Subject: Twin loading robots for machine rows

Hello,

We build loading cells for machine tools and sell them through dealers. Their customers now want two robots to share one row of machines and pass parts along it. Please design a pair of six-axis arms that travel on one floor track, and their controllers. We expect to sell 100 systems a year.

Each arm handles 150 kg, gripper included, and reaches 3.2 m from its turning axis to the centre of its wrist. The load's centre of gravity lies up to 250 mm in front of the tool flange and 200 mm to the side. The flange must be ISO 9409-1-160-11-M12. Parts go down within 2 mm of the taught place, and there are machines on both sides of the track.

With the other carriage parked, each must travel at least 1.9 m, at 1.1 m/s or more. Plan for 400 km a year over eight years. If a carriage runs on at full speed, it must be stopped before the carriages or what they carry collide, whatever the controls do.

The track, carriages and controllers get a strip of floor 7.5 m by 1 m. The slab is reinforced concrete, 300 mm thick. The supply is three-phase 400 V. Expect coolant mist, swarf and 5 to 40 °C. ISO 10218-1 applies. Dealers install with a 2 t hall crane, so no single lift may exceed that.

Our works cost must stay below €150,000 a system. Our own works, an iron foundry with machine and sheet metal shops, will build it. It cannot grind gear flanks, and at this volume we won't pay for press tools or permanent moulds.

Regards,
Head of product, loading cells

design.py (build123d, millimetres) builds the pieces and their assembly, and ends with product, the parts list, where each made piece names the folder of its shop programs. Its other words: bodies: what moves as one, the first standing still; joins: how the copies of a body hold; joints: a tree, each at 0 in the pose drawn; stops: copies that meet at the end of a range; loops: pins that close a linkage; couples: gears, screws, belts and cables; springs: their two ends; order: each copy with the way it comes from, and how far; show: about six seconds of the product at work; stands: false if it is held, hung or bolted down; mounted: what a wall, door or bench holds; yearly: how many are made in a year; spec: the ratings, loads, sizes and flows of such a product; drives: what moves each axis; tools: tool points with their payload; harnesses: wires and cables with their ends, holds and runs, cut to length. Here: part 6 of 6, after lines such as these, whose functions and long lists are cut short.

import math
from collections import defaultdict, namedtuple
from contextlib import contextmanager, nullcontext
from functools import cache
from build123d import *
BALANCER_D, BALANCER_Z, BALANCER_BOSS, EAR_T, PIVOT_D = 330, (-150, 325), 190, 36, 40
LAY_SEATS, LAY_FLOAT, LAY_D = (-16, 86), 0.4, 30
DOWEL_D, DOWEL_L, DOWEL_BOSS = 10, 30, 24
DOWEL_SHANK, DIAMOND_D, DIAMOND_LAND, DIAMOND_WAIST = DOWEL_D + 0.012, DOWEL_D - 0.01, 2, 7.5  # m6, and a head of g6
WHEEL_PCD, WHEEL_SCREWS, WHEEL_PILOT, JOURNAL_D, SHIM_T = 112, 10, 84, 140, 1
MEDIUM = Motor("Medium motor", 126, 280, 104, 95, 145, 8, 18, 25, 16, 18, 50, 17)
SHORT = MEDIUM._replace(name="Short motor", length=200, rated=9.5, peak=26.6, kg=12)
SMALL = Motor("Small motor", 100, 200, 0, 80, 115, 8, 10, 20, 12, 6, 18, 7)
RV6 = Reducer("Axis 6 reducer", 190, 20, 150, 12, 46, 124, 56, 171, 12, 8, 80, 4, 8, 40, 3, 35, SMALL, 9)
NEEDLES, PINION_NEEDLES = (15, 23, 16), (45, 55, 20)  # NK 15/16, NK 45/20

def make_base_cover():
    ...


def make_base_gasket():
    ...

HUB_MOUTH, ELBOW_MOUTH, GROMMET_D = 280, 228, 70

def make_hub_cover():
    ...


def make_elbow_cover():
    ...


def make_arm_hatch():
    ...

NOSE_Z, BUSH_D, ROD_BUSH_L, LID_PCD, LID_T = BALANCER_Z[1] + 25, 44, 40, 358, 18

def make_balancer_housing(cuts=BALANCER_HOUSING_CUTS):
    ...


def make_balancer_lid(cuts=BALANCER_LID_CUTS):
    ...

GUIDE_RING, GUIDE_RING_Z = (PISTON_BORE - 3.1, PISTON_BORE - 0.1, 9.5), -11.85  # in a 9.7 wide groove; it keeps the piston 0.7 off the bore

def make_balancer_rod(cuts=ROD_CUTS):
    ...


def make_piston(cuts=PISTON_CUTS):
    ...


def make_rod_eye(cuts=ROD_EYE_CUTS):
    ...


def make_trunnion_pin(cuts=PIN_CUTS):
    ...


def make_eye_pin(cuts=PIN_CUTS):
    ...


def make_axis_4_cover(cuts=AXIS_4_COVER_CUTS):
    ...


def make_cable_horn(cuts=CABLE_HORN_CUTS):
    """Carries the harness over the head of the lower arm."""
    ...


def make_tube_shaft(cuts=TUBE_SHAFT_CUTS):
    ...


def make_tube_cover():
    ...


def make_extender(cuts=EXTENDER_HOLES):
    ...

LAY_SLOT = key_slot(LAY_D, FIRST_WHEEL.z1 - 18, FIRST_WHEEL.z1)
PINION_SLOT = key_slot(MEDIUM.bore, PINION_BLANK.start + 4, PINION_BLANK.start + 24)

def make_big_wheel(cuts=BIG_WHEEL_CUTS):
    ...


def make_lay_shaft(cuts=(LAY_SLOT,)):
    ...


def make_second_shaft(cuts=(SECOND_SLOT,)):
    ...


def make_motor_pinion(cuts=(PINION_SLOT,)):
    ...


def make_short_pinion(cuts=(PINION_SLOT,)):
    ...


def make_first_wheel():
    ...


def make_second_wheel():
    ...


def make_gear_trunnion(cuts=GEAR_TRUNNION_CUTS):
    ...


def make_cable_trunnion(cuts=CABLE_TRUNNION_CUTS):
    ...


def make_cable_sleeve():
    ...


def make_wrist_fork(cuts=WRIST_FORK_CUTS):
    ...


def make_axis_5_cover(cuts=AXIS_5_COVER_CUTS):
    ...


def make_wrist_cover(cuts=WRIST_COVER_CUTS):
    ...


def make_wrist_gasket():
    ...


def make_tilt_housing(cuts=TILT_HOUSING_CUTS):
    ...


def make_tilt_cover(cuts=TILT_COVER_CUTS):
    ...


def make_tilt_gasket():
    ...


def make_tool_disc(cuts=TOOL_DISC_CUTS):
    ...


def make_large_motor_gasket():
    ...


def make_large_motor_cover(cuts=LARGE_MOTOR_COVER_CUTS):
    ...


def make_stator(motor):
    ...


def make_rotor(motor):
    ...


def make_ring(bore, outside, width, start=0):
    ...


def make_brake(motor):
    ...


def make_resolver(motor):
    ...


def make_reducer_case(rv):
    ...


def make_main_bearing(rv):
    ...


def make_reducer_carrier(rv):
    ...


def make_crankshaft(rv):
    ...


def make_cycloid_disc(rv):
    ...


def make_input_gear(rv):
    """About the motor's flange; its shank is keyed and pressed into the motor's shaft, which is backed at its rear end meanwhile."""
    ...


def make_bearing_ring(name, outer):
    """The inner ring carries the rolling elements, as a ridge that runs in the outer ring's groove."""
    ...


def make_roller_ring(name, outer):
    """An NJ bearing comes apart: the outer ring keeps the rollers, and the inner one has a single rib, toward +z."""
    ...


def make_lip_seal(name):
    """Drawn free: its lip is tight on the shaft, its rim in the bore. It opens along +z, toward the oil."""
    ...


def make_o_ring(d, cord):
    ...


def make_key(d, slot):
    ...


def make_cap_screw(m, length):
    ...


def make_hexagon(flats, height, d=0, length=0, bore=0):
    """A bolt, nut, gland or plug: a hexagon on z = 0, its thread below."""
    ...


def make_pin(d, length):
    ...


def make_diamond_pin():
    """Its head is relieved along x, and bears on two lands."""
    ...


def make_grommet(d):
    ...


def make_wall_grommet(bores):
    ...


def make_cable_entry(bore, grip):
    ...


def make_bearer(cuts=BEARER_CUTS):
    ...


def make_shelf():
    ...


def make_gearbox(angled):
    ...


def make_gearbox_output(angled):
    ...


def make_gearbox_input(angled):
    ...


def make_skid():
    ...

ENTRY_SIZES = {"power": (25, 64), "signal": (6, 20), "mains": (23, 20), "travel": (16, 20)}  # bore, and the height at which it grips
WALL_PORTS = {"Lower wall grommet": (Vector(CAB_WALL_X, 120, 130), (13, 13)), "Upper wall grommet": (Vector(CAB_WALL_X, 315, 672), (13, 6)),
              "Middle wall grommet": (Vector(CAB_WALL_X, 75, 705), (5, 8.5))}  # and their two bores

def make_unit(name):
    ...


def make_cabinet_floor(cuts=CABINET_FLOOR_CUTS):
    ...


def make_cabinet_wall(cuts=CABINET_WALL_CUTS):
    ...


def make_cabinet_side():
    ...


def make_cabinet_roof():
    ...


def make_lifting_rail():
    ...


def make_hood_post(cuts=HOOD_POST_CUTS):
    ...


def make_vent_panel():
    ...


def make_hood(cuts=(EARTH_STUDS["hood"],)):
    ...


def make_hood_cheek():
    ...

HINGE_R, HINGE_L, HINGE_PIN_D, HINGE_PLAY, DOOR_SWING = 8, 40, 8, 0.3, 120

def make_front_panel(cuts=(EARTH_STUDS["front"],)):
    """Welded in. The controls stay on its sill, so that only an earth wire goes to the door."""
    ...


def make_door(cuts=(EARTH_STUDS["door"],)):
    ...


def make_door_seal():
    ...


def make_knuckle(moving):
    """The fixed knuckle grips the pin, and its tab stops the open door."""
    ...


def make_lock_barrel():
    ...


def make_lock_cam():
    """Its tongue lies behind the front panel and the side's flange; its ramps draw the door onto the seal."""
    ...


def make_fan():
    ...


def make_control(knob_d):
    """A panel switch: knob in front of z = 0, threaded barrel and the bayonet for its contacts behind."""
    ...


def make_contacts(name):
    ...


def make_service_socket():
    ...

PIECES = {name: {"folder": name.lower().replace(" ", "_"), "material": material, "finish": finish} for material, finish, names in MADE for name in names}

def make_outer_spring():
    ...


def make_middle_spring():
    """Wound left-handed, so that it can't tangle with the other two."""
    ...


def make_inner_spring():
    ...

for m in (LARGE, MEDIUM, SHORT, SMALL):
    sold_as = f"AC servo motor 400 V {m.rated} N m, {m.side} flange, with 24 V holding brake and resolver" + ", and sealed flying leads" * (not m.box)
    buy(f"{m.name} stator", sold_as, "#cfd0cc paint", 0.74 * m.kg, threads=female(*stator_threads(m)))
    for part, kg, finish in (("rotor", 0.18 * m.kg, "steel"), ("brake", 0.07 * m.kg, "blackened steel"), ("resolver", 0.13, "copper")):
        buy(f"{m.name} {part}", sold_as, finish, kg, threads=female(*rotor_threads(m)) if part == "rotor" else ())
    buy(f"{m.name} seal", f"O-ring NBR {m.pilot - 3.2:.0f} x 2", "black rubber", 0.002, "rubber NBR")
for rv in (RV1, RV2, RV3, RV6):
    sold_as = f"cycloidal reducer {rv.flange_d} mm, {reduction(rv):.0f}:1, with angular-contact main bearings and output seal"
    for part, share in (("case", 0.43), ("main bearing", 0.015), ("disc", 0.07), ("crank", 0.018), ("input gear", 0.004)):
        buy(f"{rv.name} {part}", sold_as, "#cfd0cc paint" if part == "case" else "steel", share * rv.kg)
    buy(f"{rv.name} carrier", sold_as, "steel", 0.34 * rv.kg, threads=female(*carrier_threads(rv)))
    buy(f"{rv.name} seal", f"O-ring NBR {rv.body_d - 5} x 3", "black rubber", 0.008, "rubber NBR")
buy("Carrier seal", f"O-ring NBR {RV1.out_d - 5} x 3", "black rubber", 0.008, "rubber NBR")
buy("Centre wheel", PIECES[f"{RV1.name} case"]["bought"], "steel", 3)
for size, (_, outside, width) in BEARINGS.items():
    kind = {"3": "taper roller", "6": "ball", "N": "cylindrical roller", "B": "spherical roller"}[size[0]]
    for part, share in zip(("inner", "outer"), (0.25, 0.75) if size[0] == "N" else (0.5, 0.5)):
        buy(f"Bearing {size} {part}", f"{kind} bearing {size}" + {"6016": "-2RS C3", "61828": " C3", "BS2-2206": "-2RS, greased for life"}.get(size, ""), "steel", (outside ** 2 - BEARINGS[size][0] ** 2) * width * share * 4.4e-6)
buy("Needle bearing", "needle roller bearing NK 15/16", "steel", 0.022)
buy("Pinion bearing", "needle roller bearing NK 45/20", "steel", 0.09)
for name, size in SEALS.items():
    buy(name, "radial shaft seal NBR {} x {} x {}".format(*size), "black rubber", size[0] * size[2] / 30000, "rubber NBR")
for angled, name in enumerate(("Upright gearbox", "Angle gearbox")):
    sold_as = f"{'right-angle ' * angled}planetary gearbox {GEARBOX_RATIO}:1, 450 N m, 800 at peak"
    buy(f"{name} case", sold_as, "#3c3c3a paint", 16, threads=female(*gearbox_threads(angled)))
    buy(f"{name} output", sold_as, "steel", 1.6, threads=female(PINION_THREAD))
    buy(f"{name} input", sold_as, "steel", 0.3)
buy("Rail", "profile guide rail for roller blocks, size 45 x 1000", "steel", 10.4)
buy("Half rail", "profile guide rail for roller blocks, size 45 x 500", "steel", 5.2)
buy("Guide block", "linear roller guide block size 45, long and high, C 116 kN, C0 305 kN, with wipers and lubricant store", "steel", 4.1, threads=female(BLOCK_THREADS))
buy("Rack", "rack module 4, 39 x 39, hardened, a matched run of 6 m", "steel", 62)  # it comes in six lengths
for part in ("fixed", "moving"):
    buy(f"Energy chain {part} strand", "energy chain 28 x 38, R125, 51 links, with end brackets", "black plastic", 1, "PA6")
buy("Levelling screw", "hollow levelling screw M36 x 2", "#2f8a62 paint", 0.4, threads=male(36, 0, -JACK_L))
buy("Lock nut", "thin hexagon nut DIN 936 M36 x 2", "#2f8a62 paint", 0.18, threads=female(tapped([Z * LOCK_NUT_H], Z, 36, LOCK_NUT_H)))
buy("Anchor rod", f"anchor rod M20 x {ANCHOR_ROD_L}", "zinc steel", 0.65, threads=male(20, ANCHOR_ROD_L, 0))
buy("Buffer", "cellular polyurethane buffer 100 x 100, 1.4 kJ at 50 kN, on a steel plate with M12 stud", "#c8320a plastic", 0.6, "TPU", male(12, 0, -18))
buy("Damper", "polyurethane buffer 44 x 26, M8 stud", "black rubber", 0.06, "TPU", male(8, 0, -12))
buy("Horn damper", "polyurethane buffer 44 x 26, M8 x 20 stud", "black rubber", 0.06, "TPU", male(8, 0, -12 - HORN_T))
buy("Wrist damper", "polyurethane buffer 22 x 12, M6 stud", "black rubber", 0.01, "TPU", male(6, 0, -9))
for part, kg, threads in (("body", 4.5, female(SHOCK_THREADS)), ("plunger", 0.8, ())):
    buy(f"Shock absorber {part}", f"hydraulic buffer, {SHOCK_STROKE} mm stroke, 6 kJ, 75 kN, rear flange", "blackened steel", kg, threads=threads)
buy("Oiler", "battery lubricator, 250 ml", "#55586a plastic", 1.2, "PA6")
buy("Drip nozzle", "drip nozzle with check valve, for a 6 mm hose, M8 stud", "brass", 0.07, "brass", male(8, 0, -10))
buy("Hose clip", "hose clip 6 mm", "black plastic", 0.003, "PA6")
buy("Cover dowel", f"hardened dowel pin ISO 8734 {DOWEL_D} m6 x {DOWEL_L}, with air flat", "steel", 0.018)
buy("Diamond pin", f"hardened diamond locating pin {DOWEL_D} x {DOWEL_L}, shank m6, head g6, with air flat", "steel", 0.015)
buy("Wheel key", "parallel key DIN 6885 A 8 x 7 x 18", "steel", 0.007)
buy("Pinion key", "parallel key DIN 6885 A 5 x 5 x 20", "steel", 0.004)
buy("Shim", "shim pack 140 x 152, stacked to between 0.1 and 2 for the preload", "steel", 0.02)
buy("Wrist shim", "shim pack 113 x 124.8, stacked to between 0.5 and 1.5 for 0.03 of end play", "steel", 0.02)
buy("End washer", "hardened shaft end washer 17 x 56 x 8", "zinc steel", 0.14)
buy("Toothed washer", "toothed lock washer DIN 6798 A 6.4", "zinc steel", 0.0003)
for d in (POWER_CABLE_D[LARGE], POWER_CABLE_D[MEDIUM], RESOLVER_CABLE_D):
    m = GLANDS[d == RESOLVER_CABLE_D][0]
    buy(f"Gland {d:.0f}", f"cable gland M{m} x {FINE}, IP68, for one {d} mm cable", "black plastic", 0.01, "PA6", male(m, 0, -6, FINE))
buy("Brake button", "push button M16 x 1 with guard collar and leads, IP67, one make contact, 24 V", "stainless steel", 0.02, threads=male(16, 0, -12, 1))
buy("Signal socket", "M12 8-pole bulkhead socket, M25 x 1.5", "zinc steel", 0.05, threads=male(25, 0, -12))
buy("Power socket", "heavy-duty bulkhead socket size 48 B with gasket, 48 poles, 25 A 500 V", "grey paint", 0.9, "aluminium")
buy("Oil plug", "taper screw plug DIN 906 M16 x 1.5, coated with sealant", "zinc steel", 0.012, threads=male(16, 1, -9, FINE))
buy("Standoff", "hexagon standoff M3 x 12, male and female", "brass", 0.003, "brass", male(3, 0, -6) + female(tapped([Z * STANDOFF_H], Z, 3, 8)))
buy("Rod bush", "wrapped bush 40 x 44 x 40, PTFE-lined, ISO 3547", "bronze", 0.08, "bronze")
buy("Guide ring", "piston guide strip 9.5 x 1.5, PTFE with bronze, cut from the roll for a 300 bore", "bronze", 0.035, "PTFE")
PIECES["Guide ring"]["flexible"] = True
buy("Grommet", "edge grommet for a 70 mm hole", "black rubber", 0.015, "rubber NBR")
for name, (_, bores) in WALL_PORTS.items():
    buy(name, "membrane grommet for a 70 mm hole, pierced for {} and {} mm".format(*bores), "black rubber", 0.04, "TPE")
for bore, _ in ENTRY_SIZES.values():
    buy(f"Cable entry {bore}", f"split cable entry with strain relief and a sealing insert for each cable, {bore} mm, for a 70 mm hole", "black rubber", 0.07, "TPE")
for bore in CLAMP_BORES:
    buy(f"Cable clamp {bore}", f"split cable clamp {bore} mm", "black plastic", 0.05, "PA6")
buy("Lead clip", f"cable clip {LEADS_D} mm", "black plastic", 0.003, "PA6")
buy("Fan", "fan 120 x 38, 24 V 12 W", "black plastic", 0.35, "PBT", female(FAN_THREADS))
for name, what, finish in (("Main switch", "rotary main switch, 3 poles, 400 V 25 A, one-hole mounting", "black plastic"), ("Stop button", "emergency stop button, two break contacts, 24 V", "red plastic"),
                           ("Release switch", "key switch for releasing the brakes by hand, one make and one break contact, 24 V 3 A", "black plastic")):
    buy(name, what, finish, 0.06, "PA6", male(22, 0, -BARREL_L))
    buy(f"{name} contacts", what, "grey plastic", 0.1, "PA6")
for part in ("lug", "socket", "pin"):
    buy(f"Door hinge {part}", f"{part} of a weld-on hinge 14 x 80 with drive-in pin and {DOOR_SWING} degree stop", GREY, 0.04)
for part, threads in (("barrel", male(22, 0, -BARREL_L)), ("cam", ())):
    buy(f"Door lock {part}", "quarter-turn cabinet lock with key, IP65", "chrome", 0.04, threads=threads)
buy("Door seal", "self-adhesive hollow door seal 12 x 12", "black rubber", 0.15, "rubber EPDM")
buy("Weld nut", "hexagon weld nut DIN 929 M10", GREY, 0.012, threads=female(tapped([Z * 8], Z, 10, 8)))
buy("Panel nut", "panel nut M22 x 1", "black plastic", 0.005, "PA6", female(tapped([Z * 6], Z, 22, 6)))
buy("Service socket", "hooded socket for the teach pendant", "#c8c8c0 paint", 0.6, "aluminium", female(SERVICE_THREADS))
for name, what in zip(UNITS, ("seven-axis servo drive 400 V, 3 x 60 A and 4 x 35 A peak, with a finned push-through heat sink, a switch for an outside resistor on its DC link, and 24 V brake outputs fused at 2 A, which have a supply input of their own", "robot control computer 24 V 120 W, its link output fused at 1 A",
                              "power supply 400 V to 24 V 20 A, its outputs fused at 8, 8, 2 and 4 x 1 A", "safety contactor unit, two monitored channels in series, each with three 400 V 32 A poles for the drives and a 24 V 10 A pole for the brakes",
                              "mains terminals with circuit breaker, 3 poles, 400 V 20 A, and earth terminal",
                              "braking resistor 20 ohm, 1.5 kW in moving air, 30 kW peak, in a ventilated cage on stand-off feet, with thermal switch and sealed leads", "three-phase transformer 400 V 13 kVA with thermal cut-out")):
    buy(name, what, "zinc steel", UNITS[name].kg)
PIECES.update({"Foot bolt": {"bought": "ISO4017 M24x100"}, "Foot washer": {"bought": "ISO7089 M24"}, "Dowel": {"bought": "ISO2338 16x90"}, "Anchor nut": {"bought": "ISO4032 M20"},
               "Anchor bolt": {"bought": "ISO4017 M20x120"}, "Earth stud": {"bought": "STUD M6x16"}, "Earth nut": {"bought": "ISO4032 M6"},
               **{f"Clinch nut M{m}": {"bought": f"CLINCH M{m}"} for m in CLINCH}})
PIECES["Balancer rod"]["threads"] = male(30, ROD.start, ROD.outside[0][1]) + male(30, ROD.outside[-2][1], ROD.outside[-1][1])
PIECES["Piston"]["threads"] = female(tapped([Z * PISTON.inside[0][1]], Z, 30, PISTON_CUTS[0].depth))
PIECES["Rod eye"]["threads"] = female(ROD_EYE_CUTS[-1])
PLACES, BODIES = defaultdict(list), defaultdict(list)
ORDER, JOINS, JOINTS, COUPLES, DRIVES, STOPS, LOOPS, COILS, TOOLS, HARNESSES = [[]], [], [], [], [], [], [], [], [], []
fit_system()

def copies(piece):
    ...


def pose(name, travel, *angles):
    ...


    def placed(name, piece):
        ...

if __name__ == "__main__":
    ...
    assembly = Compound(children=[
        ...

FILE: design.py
        *placed("Tube shaft", make_tube_shaft()),  # Tube shaft
        *placed("Bearing 32928 outer", make_bearing_ring("32928", True)),  # Bearing 32928 outer
        *placed("Bearing 32928 inner", make_bearing_ring("32928", False)),  # Bearing 32928 inner
        *placed("Shim", make_ring(JOURNAL_D + 0.2, 152, SHIM_T)),  # Shim
        *placed("Bearing NJ204 outer", make_roller_ring("NJ204", True)),  # Bearing NJ204 outer
        *placed("Bearing NJ204 inner", make_roller_ring("NJ204", False)),  # Bearing NJ204 inner
        *placed("Big wheel", make_big_wheel()),  # Big wheel
        *placed("Lay shaft", make_lay_shaft()),  # Lay shaft
        *placed("Wheel key", make_key(LAY_D, LAY_SLOT)),  # Wheel key
        *placed("First wheel", make_first_wheel()),  # First wheel
        *placed("Motor pinion", make_motor_pinion()),  # Motor pinion
        *placed("Pinion key", make_key(MEDIUM.bore, PINION_SLOT)),  # Pinion key
        *placed("Sleeve seal", make_lip_seal("Sleeve seal")),  # Sleeve seal
        *placed("Cover dowel", make_pin(DOWEL_SHANK, DOWEL_L)),  # Cover dowel
        *placed("Diamond pin", make_diamond_pin()),  # Diamond pin
        *placed("Axis 4 cover", make_axis_4_cover()),  # Axis 4 cover
        *placed("Needle bearing", make_ring(NEEDLES[0] + 0.03, *NEEDLES[1:])),  # Needle bearing
        *placed("Cable sleeve", make_cable_sleeve()),  # Cable sleeve
        *placed("Cable horn", make_cable_horn()),  # Cable horn
        *placed("Extender", make_extender()),  # Extender
        *placed("Wrist fork", make_wrist_fork()),  # Wrist fork
        *placed("Tilt housing", make_tilt_housing()),  # Tilt housing
        *placed("Axis 6 reducer case", make_reducer_case(RV6)),  # Axis 6 reducer case
        *placed("Axis 6 reducer carrier", make_reducer_carrier(RV6)),  # Axis 6 reducer carrier
        *placed("Axis 6 reducer main bearing", make_main_bearing(RV6)),  # Axis 6 reducer main bearing
        *placed("Axis 6 reducer crank", make_crankshaft(RV6)),  # Axis 6 reducer crank
        *placed("Axis 6 reducer disc", make_cycloid_disc(RV6)),  # Axis 6 reducer disc
        *placed("Axis 6 reducer seal", make_o_ring(RV6.body_d, 3)),  # Axis 6 reducer seal
        *placed("Small motor stator", make_stator(SMALL)),  # Small motor stator
        *placed("Small motor rotor", make_rotor(SMALL)),  # Small motor rotor
        *placed("Small motor brake", make_brake(SMALL)),  # Small motor brake
        *placed("Small motor resolver", make_resolver(SMALL)),  # Small motor resolver
        *placed("Small motor seal", make_o_ring(SMALL.pilot, 2)),  # Small motor seal
        *placed("Axis 6 reducer input gear", make_input_gear(RV6)),  # Axis 6 reducer input gear
        *placed("Tilt cover", make_tilt_cover()),  # Tilt cover
        *placed("Tilt gasket", make_tilt_gasket()),  # Tilt gasket
        *placed("Tool disc", make_tool_disc()),  # Tool disc
        *placed("Wrist seal", make_lip_seal("Wrist seal")),  # Wrist seal
        *placed("Bearing 61828 outer", make_bearing_ring("61828", True)),  # Bearing 61828 outer
        *placed("Bearing 61828 inner", make_bearing_ring("61828", False)),  # Bearing 61828 inner
        *placed("Gear trunnion", make_gear_trunnion()),  # Gear trunnion
        *placed("Bearing 6016 outer", make_bearing_ring("6016", True)),  # Bearing 6016 outer
        *placed("Bearing 6016 inner", make_bearing_ring("6016", False)),  # Bearing 6016 inner
        *placed("Cable trunnion", make_cable_trunnion()),  # Cable trunnion
        *placed("Wrist shim", make_ring(113, 124.8, SHIM_T)),  # Wrist shim
        *placed("Bearing NJ202 outer", make_roller_ring("NJ202", True)),  # Bearing NJ202 outer
        *placed("Bearing NJ202 inner", make_roller_ring("NJ202", False)),  # Bearing NJ202 inner
        *placed("Second shaft", make_second_shaft()),  # Second shaft
        *placed("Second wheel", make_second_wheel()),  # Second wheel
        *placed("Short pinion", make_short_pinion()),  # Short pinion
        *placed("Short motor stator", make_stator(SHORT)),  # Short motor stator
        *placed("Short motor rotor", make_rotor(SHORT)),  # Short motor rotor
        *placed("Short motor brake", make_brake(SHORT)),  # Short motor brake
        *placed("Short motor resolver", make_resolver(SHORT)),  # Short motor resolver
        *placed("Axis 5 cover", make_axis_5_cover()),  # Axis 5 cover
        *placed("Hub cover", make_hub_cover()),  # Hub cover
        *placed("Grommet", make_grommet(GROMMET_D)),  # Grommet
        *placed("Elbow cover", make_elbow_cover()),  # Elbow cover
        *placed("Large motor gasket", make_large_motor_gasket()),  # Large motor gasket
        *placed("Large motor cover", make_large_motor_cover()),  # Large motor cover
        *placed("Wrist cover", make_wrist_cover()),  # Wrist cover
        *placed("Wrist gasket", make_wrist_gasket()),  # Wrist gasket
        *placed("Tube cover", make_tube_cover()),  # Tube cover
        *placed("Arm hatch", make_arm_hatch()),  # Arm hatch
        *placed("Base gasket", make_base_gasket()),  # Base gasket
        *placed("Base cover", make_base_cover()),  # Base cover
        *placed("Balancer housing", make_balancer_housing()),  # Balancer housing
        *placed("Rod bush", make_ring(PIVOT_D + 0.04, BUSH_D + 0.05, ROD_BUSH_L)),  # Rod bush
        *placed("Rod seal", make_lip_seal("Rod seal")),  # Rod seal
        *placed("Bearing BS2-2206 outer", make_bearing_ring("BS2-2206", True)),  # Bearing BS2-2206 outer
        *placed("Bearing BS2-2206 inner", make_bearing_ring("BS2-2206", False)),  # Bearing BS2-2206 inner
        *placed("Inner spring", make_inner_spring()),  # Inner spring
        *placed("Middle spring", make_middle_spring()),  # Middle spring
        *placed("Outer spring", make_outer_spring()),  # Outer spring
        *placed("Piston", make_piston()),  # Piston
        *placed("Guide ring", make_ring(*GUIDE_RING)),  # Guide ring
        *placed("Balancer rod", make_balancer_rod()),  # Balancer rod

        *placed("Rod eye", make_rod_eye()),  # Rod eye
        *placed("Balancer lid", make_balancer_lid()),  # Balancer lid
        *placed("Trunnion pin", make_trunnion_pin()),  # Trunnion pin
        *placed("Eye pin", make_eye_pin()),  # Eye pin
        *placed("Bearer", make_bearer()),  # Bearer
        *placed("Shelf", make_shelf()),  # Shelf
        *placed("Cabinet floor", make_cabinet_floor()),  # Cabinet floor
        *placed("Skid", make_skid()),  # Skid
        *placed("Weld nut", make_hexagon(17, 8, bore=10)),  # Weld nut
        *placed("Cabinet wall", make_cabinet_wall()),  # Cabinet wall
        *placed("Cabinet side", make_cabinet_side()),  # Cabinet side
        *placed("Cabinet roof", make_cabinet_roof()),  # Cabinet roof
        *placed("Lifting rail", make_lifting_rail()),  # Lifting rail
        *placed("Hood cheek", make_hood_cheek()),  # Hood cheek
        *placed("Hood post", make_hood_post()),  # Hood post
        *placed("Vent panel", make_vent_panel()),  # Vent panel
        *placed("Drive unit", make_unit("Drive unit")),  # Drive unit
        *placed("Computer", make_unit("Computer")),  # Computer
        *placed("Power supply", make_unit("Power supply")),  # Power supply
        *placed("Contactor unit", make_unit("Contactor unit")),  # Contactor unit
        *placed("Mains terminals", make_unit("Mains terminals")),  # Mains terminals
        *placed("Braking resistor", make_unit("Braking resistor")),  # Braking resistor
        *placed("Transformer", make_unit("Transformer")),  # Transformer
        *placed("Cable entry 25", make_cable_entry(*ENTRY_SIZES["power"])),  # Cable entry 25
        *placed("Cable entry 6", make_cable_entry(*ENTRY_SIZES["signal"])),  # Cable entry 6
        *placed("Cable entry 23", make_cable_entry(*ENTRY_SIZES["mains"])),  # Cable entry 23
        *placed("Cable entry 16", make_cable_entry(*ENTRY_SIZES["travel"])),  # Cable entry 16
        *placed("Lower wall grommet", make_wall_grommet(WALL_PORTS["Lower wall grommet"][1])),  # Lower wall grommet
        *placed("Upper wall grommet", make_wall_grommet(WALL_PORTS["Upper wall grommet"][1])),  # Upper wall grommet
        *placed("Middle wall grommet", make_wall_grommet(WALL_PORTS["Middle wall grommet"][1])),  # Middle wall grommet
        *placed("Hood", make_hood()),  # Hood
        *placed("Fan", make_fan()),  # Fan
        *placed("Front panel", make_front_panel()),  # Front panel
        *placed("Main switch", make_control(56)),  # Main switch
        *placed("Panel nut", make_hexagon(27, 6, bore=22)),  # Panel nut
        *placed("Main switch contacts", make_contacts("Main switch")),  # Main switch contacts
        *placed("Stop button", make_control(40)),  # Stop button
        *placed("Stop button contacts", make_contacts("Stop button")),  # Stop button contacts
        *placed("Release switch", make_control(32)),  # Release switch
        *placed("Release switch contacts", make_contacts("Release switch")),  # Release switch contacts
        *placed("Door", make_door()),  # Door
        *placed("Door seal", make_door_seal()),  # Door seal
        *placed("Door hinge lug", make_knuckle(False)),  # Door hinge lug
        *placed("Door hinge socket", make_knuckle(True)),  # Door hinge socket
        *placed("Door hinge pin", make_pin(HINGE_PIN_D, 2 * HINGE_L)),  # Door hinge pin
        *placed("Door lock barrel", make_lock_barrel()),  # Door lock barrel
        *placed("Door lock cam", make_lock_cam()),  # Door lock cam
        *placed("Service socket", make_service_socket()),  # Service socket
        *placed("Upright gearbox case", make_gearbox(False)),  # Upright gearbox case
        *placed("Upright gearbox output", make_gearbox_output(False)),  # Upright gearbox output
        *placed("Upright gearbox input", make_gearbox_input(False)),  # Upright gearbox input
        *placed("Screw M3x6", make_cap_screw(3, 6)),  # Screw M3x6
        *placed("Screw M4x8", make_cap_screw(4, 8)),  # Screw M4x8
        *placed("Screw M4x10", make_cap_screw(4, 10)),  # Screw M4x10
        *placed("Screw M4x16", make_cap_screw(4, 16)),  # Screw M4x16
        *placed("Screw M5x16", make_cap_screw(5, 16)),  # Screw M5x16
        *placed("Screw M6x10", make_cap_screw(6, 10)),  # Screw M6x10
        *placed("Screw M6x12", make_cap_screw(6, 12)),  # Screw M6x12
        *placed("Screw M6x16", make_cap_screw(6, 16)),  # Screw M6x16
        *placed("Screw M6x20", make_cap_screw(6, 20)),  # Screw M6x20
        *placed("Screw M6x30", make_cap_screw(6, 30)),  # Screw M6x30
        *placed("Screw M6x35", make_cap_screw(6, 35)),  # Screw M6x35
        *placed("Screw M6x45", make_cap_screw(6, 45)),  # Screw M6x45
        *placed("Screw M6x50", make_cap_screw(6, 50)),  # Screw M6x50
        *placed("Screw M8x20", make_cap_screw(8, 20)),  # Screw M8x20
        *placed("Screw M8x25", make_cap_screw(8, 25)),  # Screw M8x25
        *placed("Screw M8x30", make_cap_screw(8, 30)),  # Screw M8x30
        *placed("Screw M8x60", make_cap_screw(8, 60)),  # Screw M8x60
        *placed("Screw M10x20", make_cap_screw(10, 20)),  # Screw M10x20
        *placed("Screw M10x25", make_cap_screw(10, 25)),  # Screw M10x25
        *placed("Screw M10x30", make_cap_screw(10, 30)),  # Screw M10x30
        *placed("Screw M10x40", make_cap_screw(10, 40)),  # Screw M10x40
        *placed("Screw M10x45", make_cap_screw(10, 45)),  # Screw M10x45
        *placed("Screw M10x70", make_cap_screw(10, 70)),  # Screw M10x70
        *placed("Screw M12x20", make_cap_screw(12, 20)),  # Screw M12x20
        *placed("Screw M12x25", make_cap_screw(12, 25)),  # Screw M12x25
        *placed("Screw M12x30", make_cap_screw(12, 30)),  # Screw M12x30
        *placed("Screw M12x35", make_cap_screw(12, 35)),  # Screw M12x35
        *placed("Screw M12x40", make_cap_screw(12, 40)),  # Screw M12x40
        *placed("Screw M12x50", make_cap_screw(12, 50)),  # Screw M12x50
        *placed("Screw M12x60", make_cap_screw(12, 60)),  # Screw M12x60
        *placed("Screw M12x70", make_cap_screw(12, 70)),  # Screw M12x70
        *placed("Screw M16x30", make_cap_screw(16, 30)),  # Screw M16x30
        *placed("Screw M16x35", make_cap_screw(16, 35)),  # Screw M16x35
        *placed("Screw M16x40", make_cap_screw(16, 40)),  # Screw M16x40
        *placed("Screw M16x50", make_cap_screw(16, 50)),  # Screw M16x50
        *placed("Screw M16x60", make_cap_screw(16, 60)),  # Screw M16x60
        *placed("Screw M20x80", make_cap_screw(20, 80)),  # Screw M20x80
    ])

product = {
    "name": "Two six-axis industrial robot arms on one floor track",
    "yearly": 100,
    "pieces": {name: PIECES[name] for name in PLACES},
    "bodies": dict(BODIES),
    "joins": JOINS,
    "joints": JOINTS,
    "stops": STOPS,
    "loops": LOOPS,
    "couples": COUPLES,
    "springs": COILS,
    "drives": DRIVES,
    "tools": TOOLS,
    "harnesses": HARNESSES,
    "order": ORDER[0],
    "show": [  # all joints move at once here; at work a carriage travels only with its arm drawn in
        {"move": {**pose("near", 0, 80, 42, 18, 0, 30, 0), **pose("far", 300, -75, 35, 10, 0, 45, 90)}, "seconds": 1.5},
        {"move": {**pose("near", 700, 10, -15, -20, 90, 60, 180), **pose("far", 0, -20, -20, -35, -90, -50, 0)}, "seconds": 1.5},
        {"move": {**pose("near", 1150, -85, 38, -25, 170, 13, 360), **pose("far", -350, 95, 45, -30, -170, 15, -200)}, "seconds": 1.5},
        {"move": {**pose("near", 0, 0, 0, 0, 0, 0, 0), **pose("far", 0, 0, 0, 0, 0, 0, 0)}, "seconds": 2},
    ],
    "stands": False,
    "mounted": copies("Floor plate") + copies("Levelling screw") + copies("Anchor rod") + copies("Anchor bolt"),
    "spec": {"grams": 5200000, "volts": 400},  # two arms of 1,280 kg and two cabinets of 150 kg; track and carriages are an estimate
}
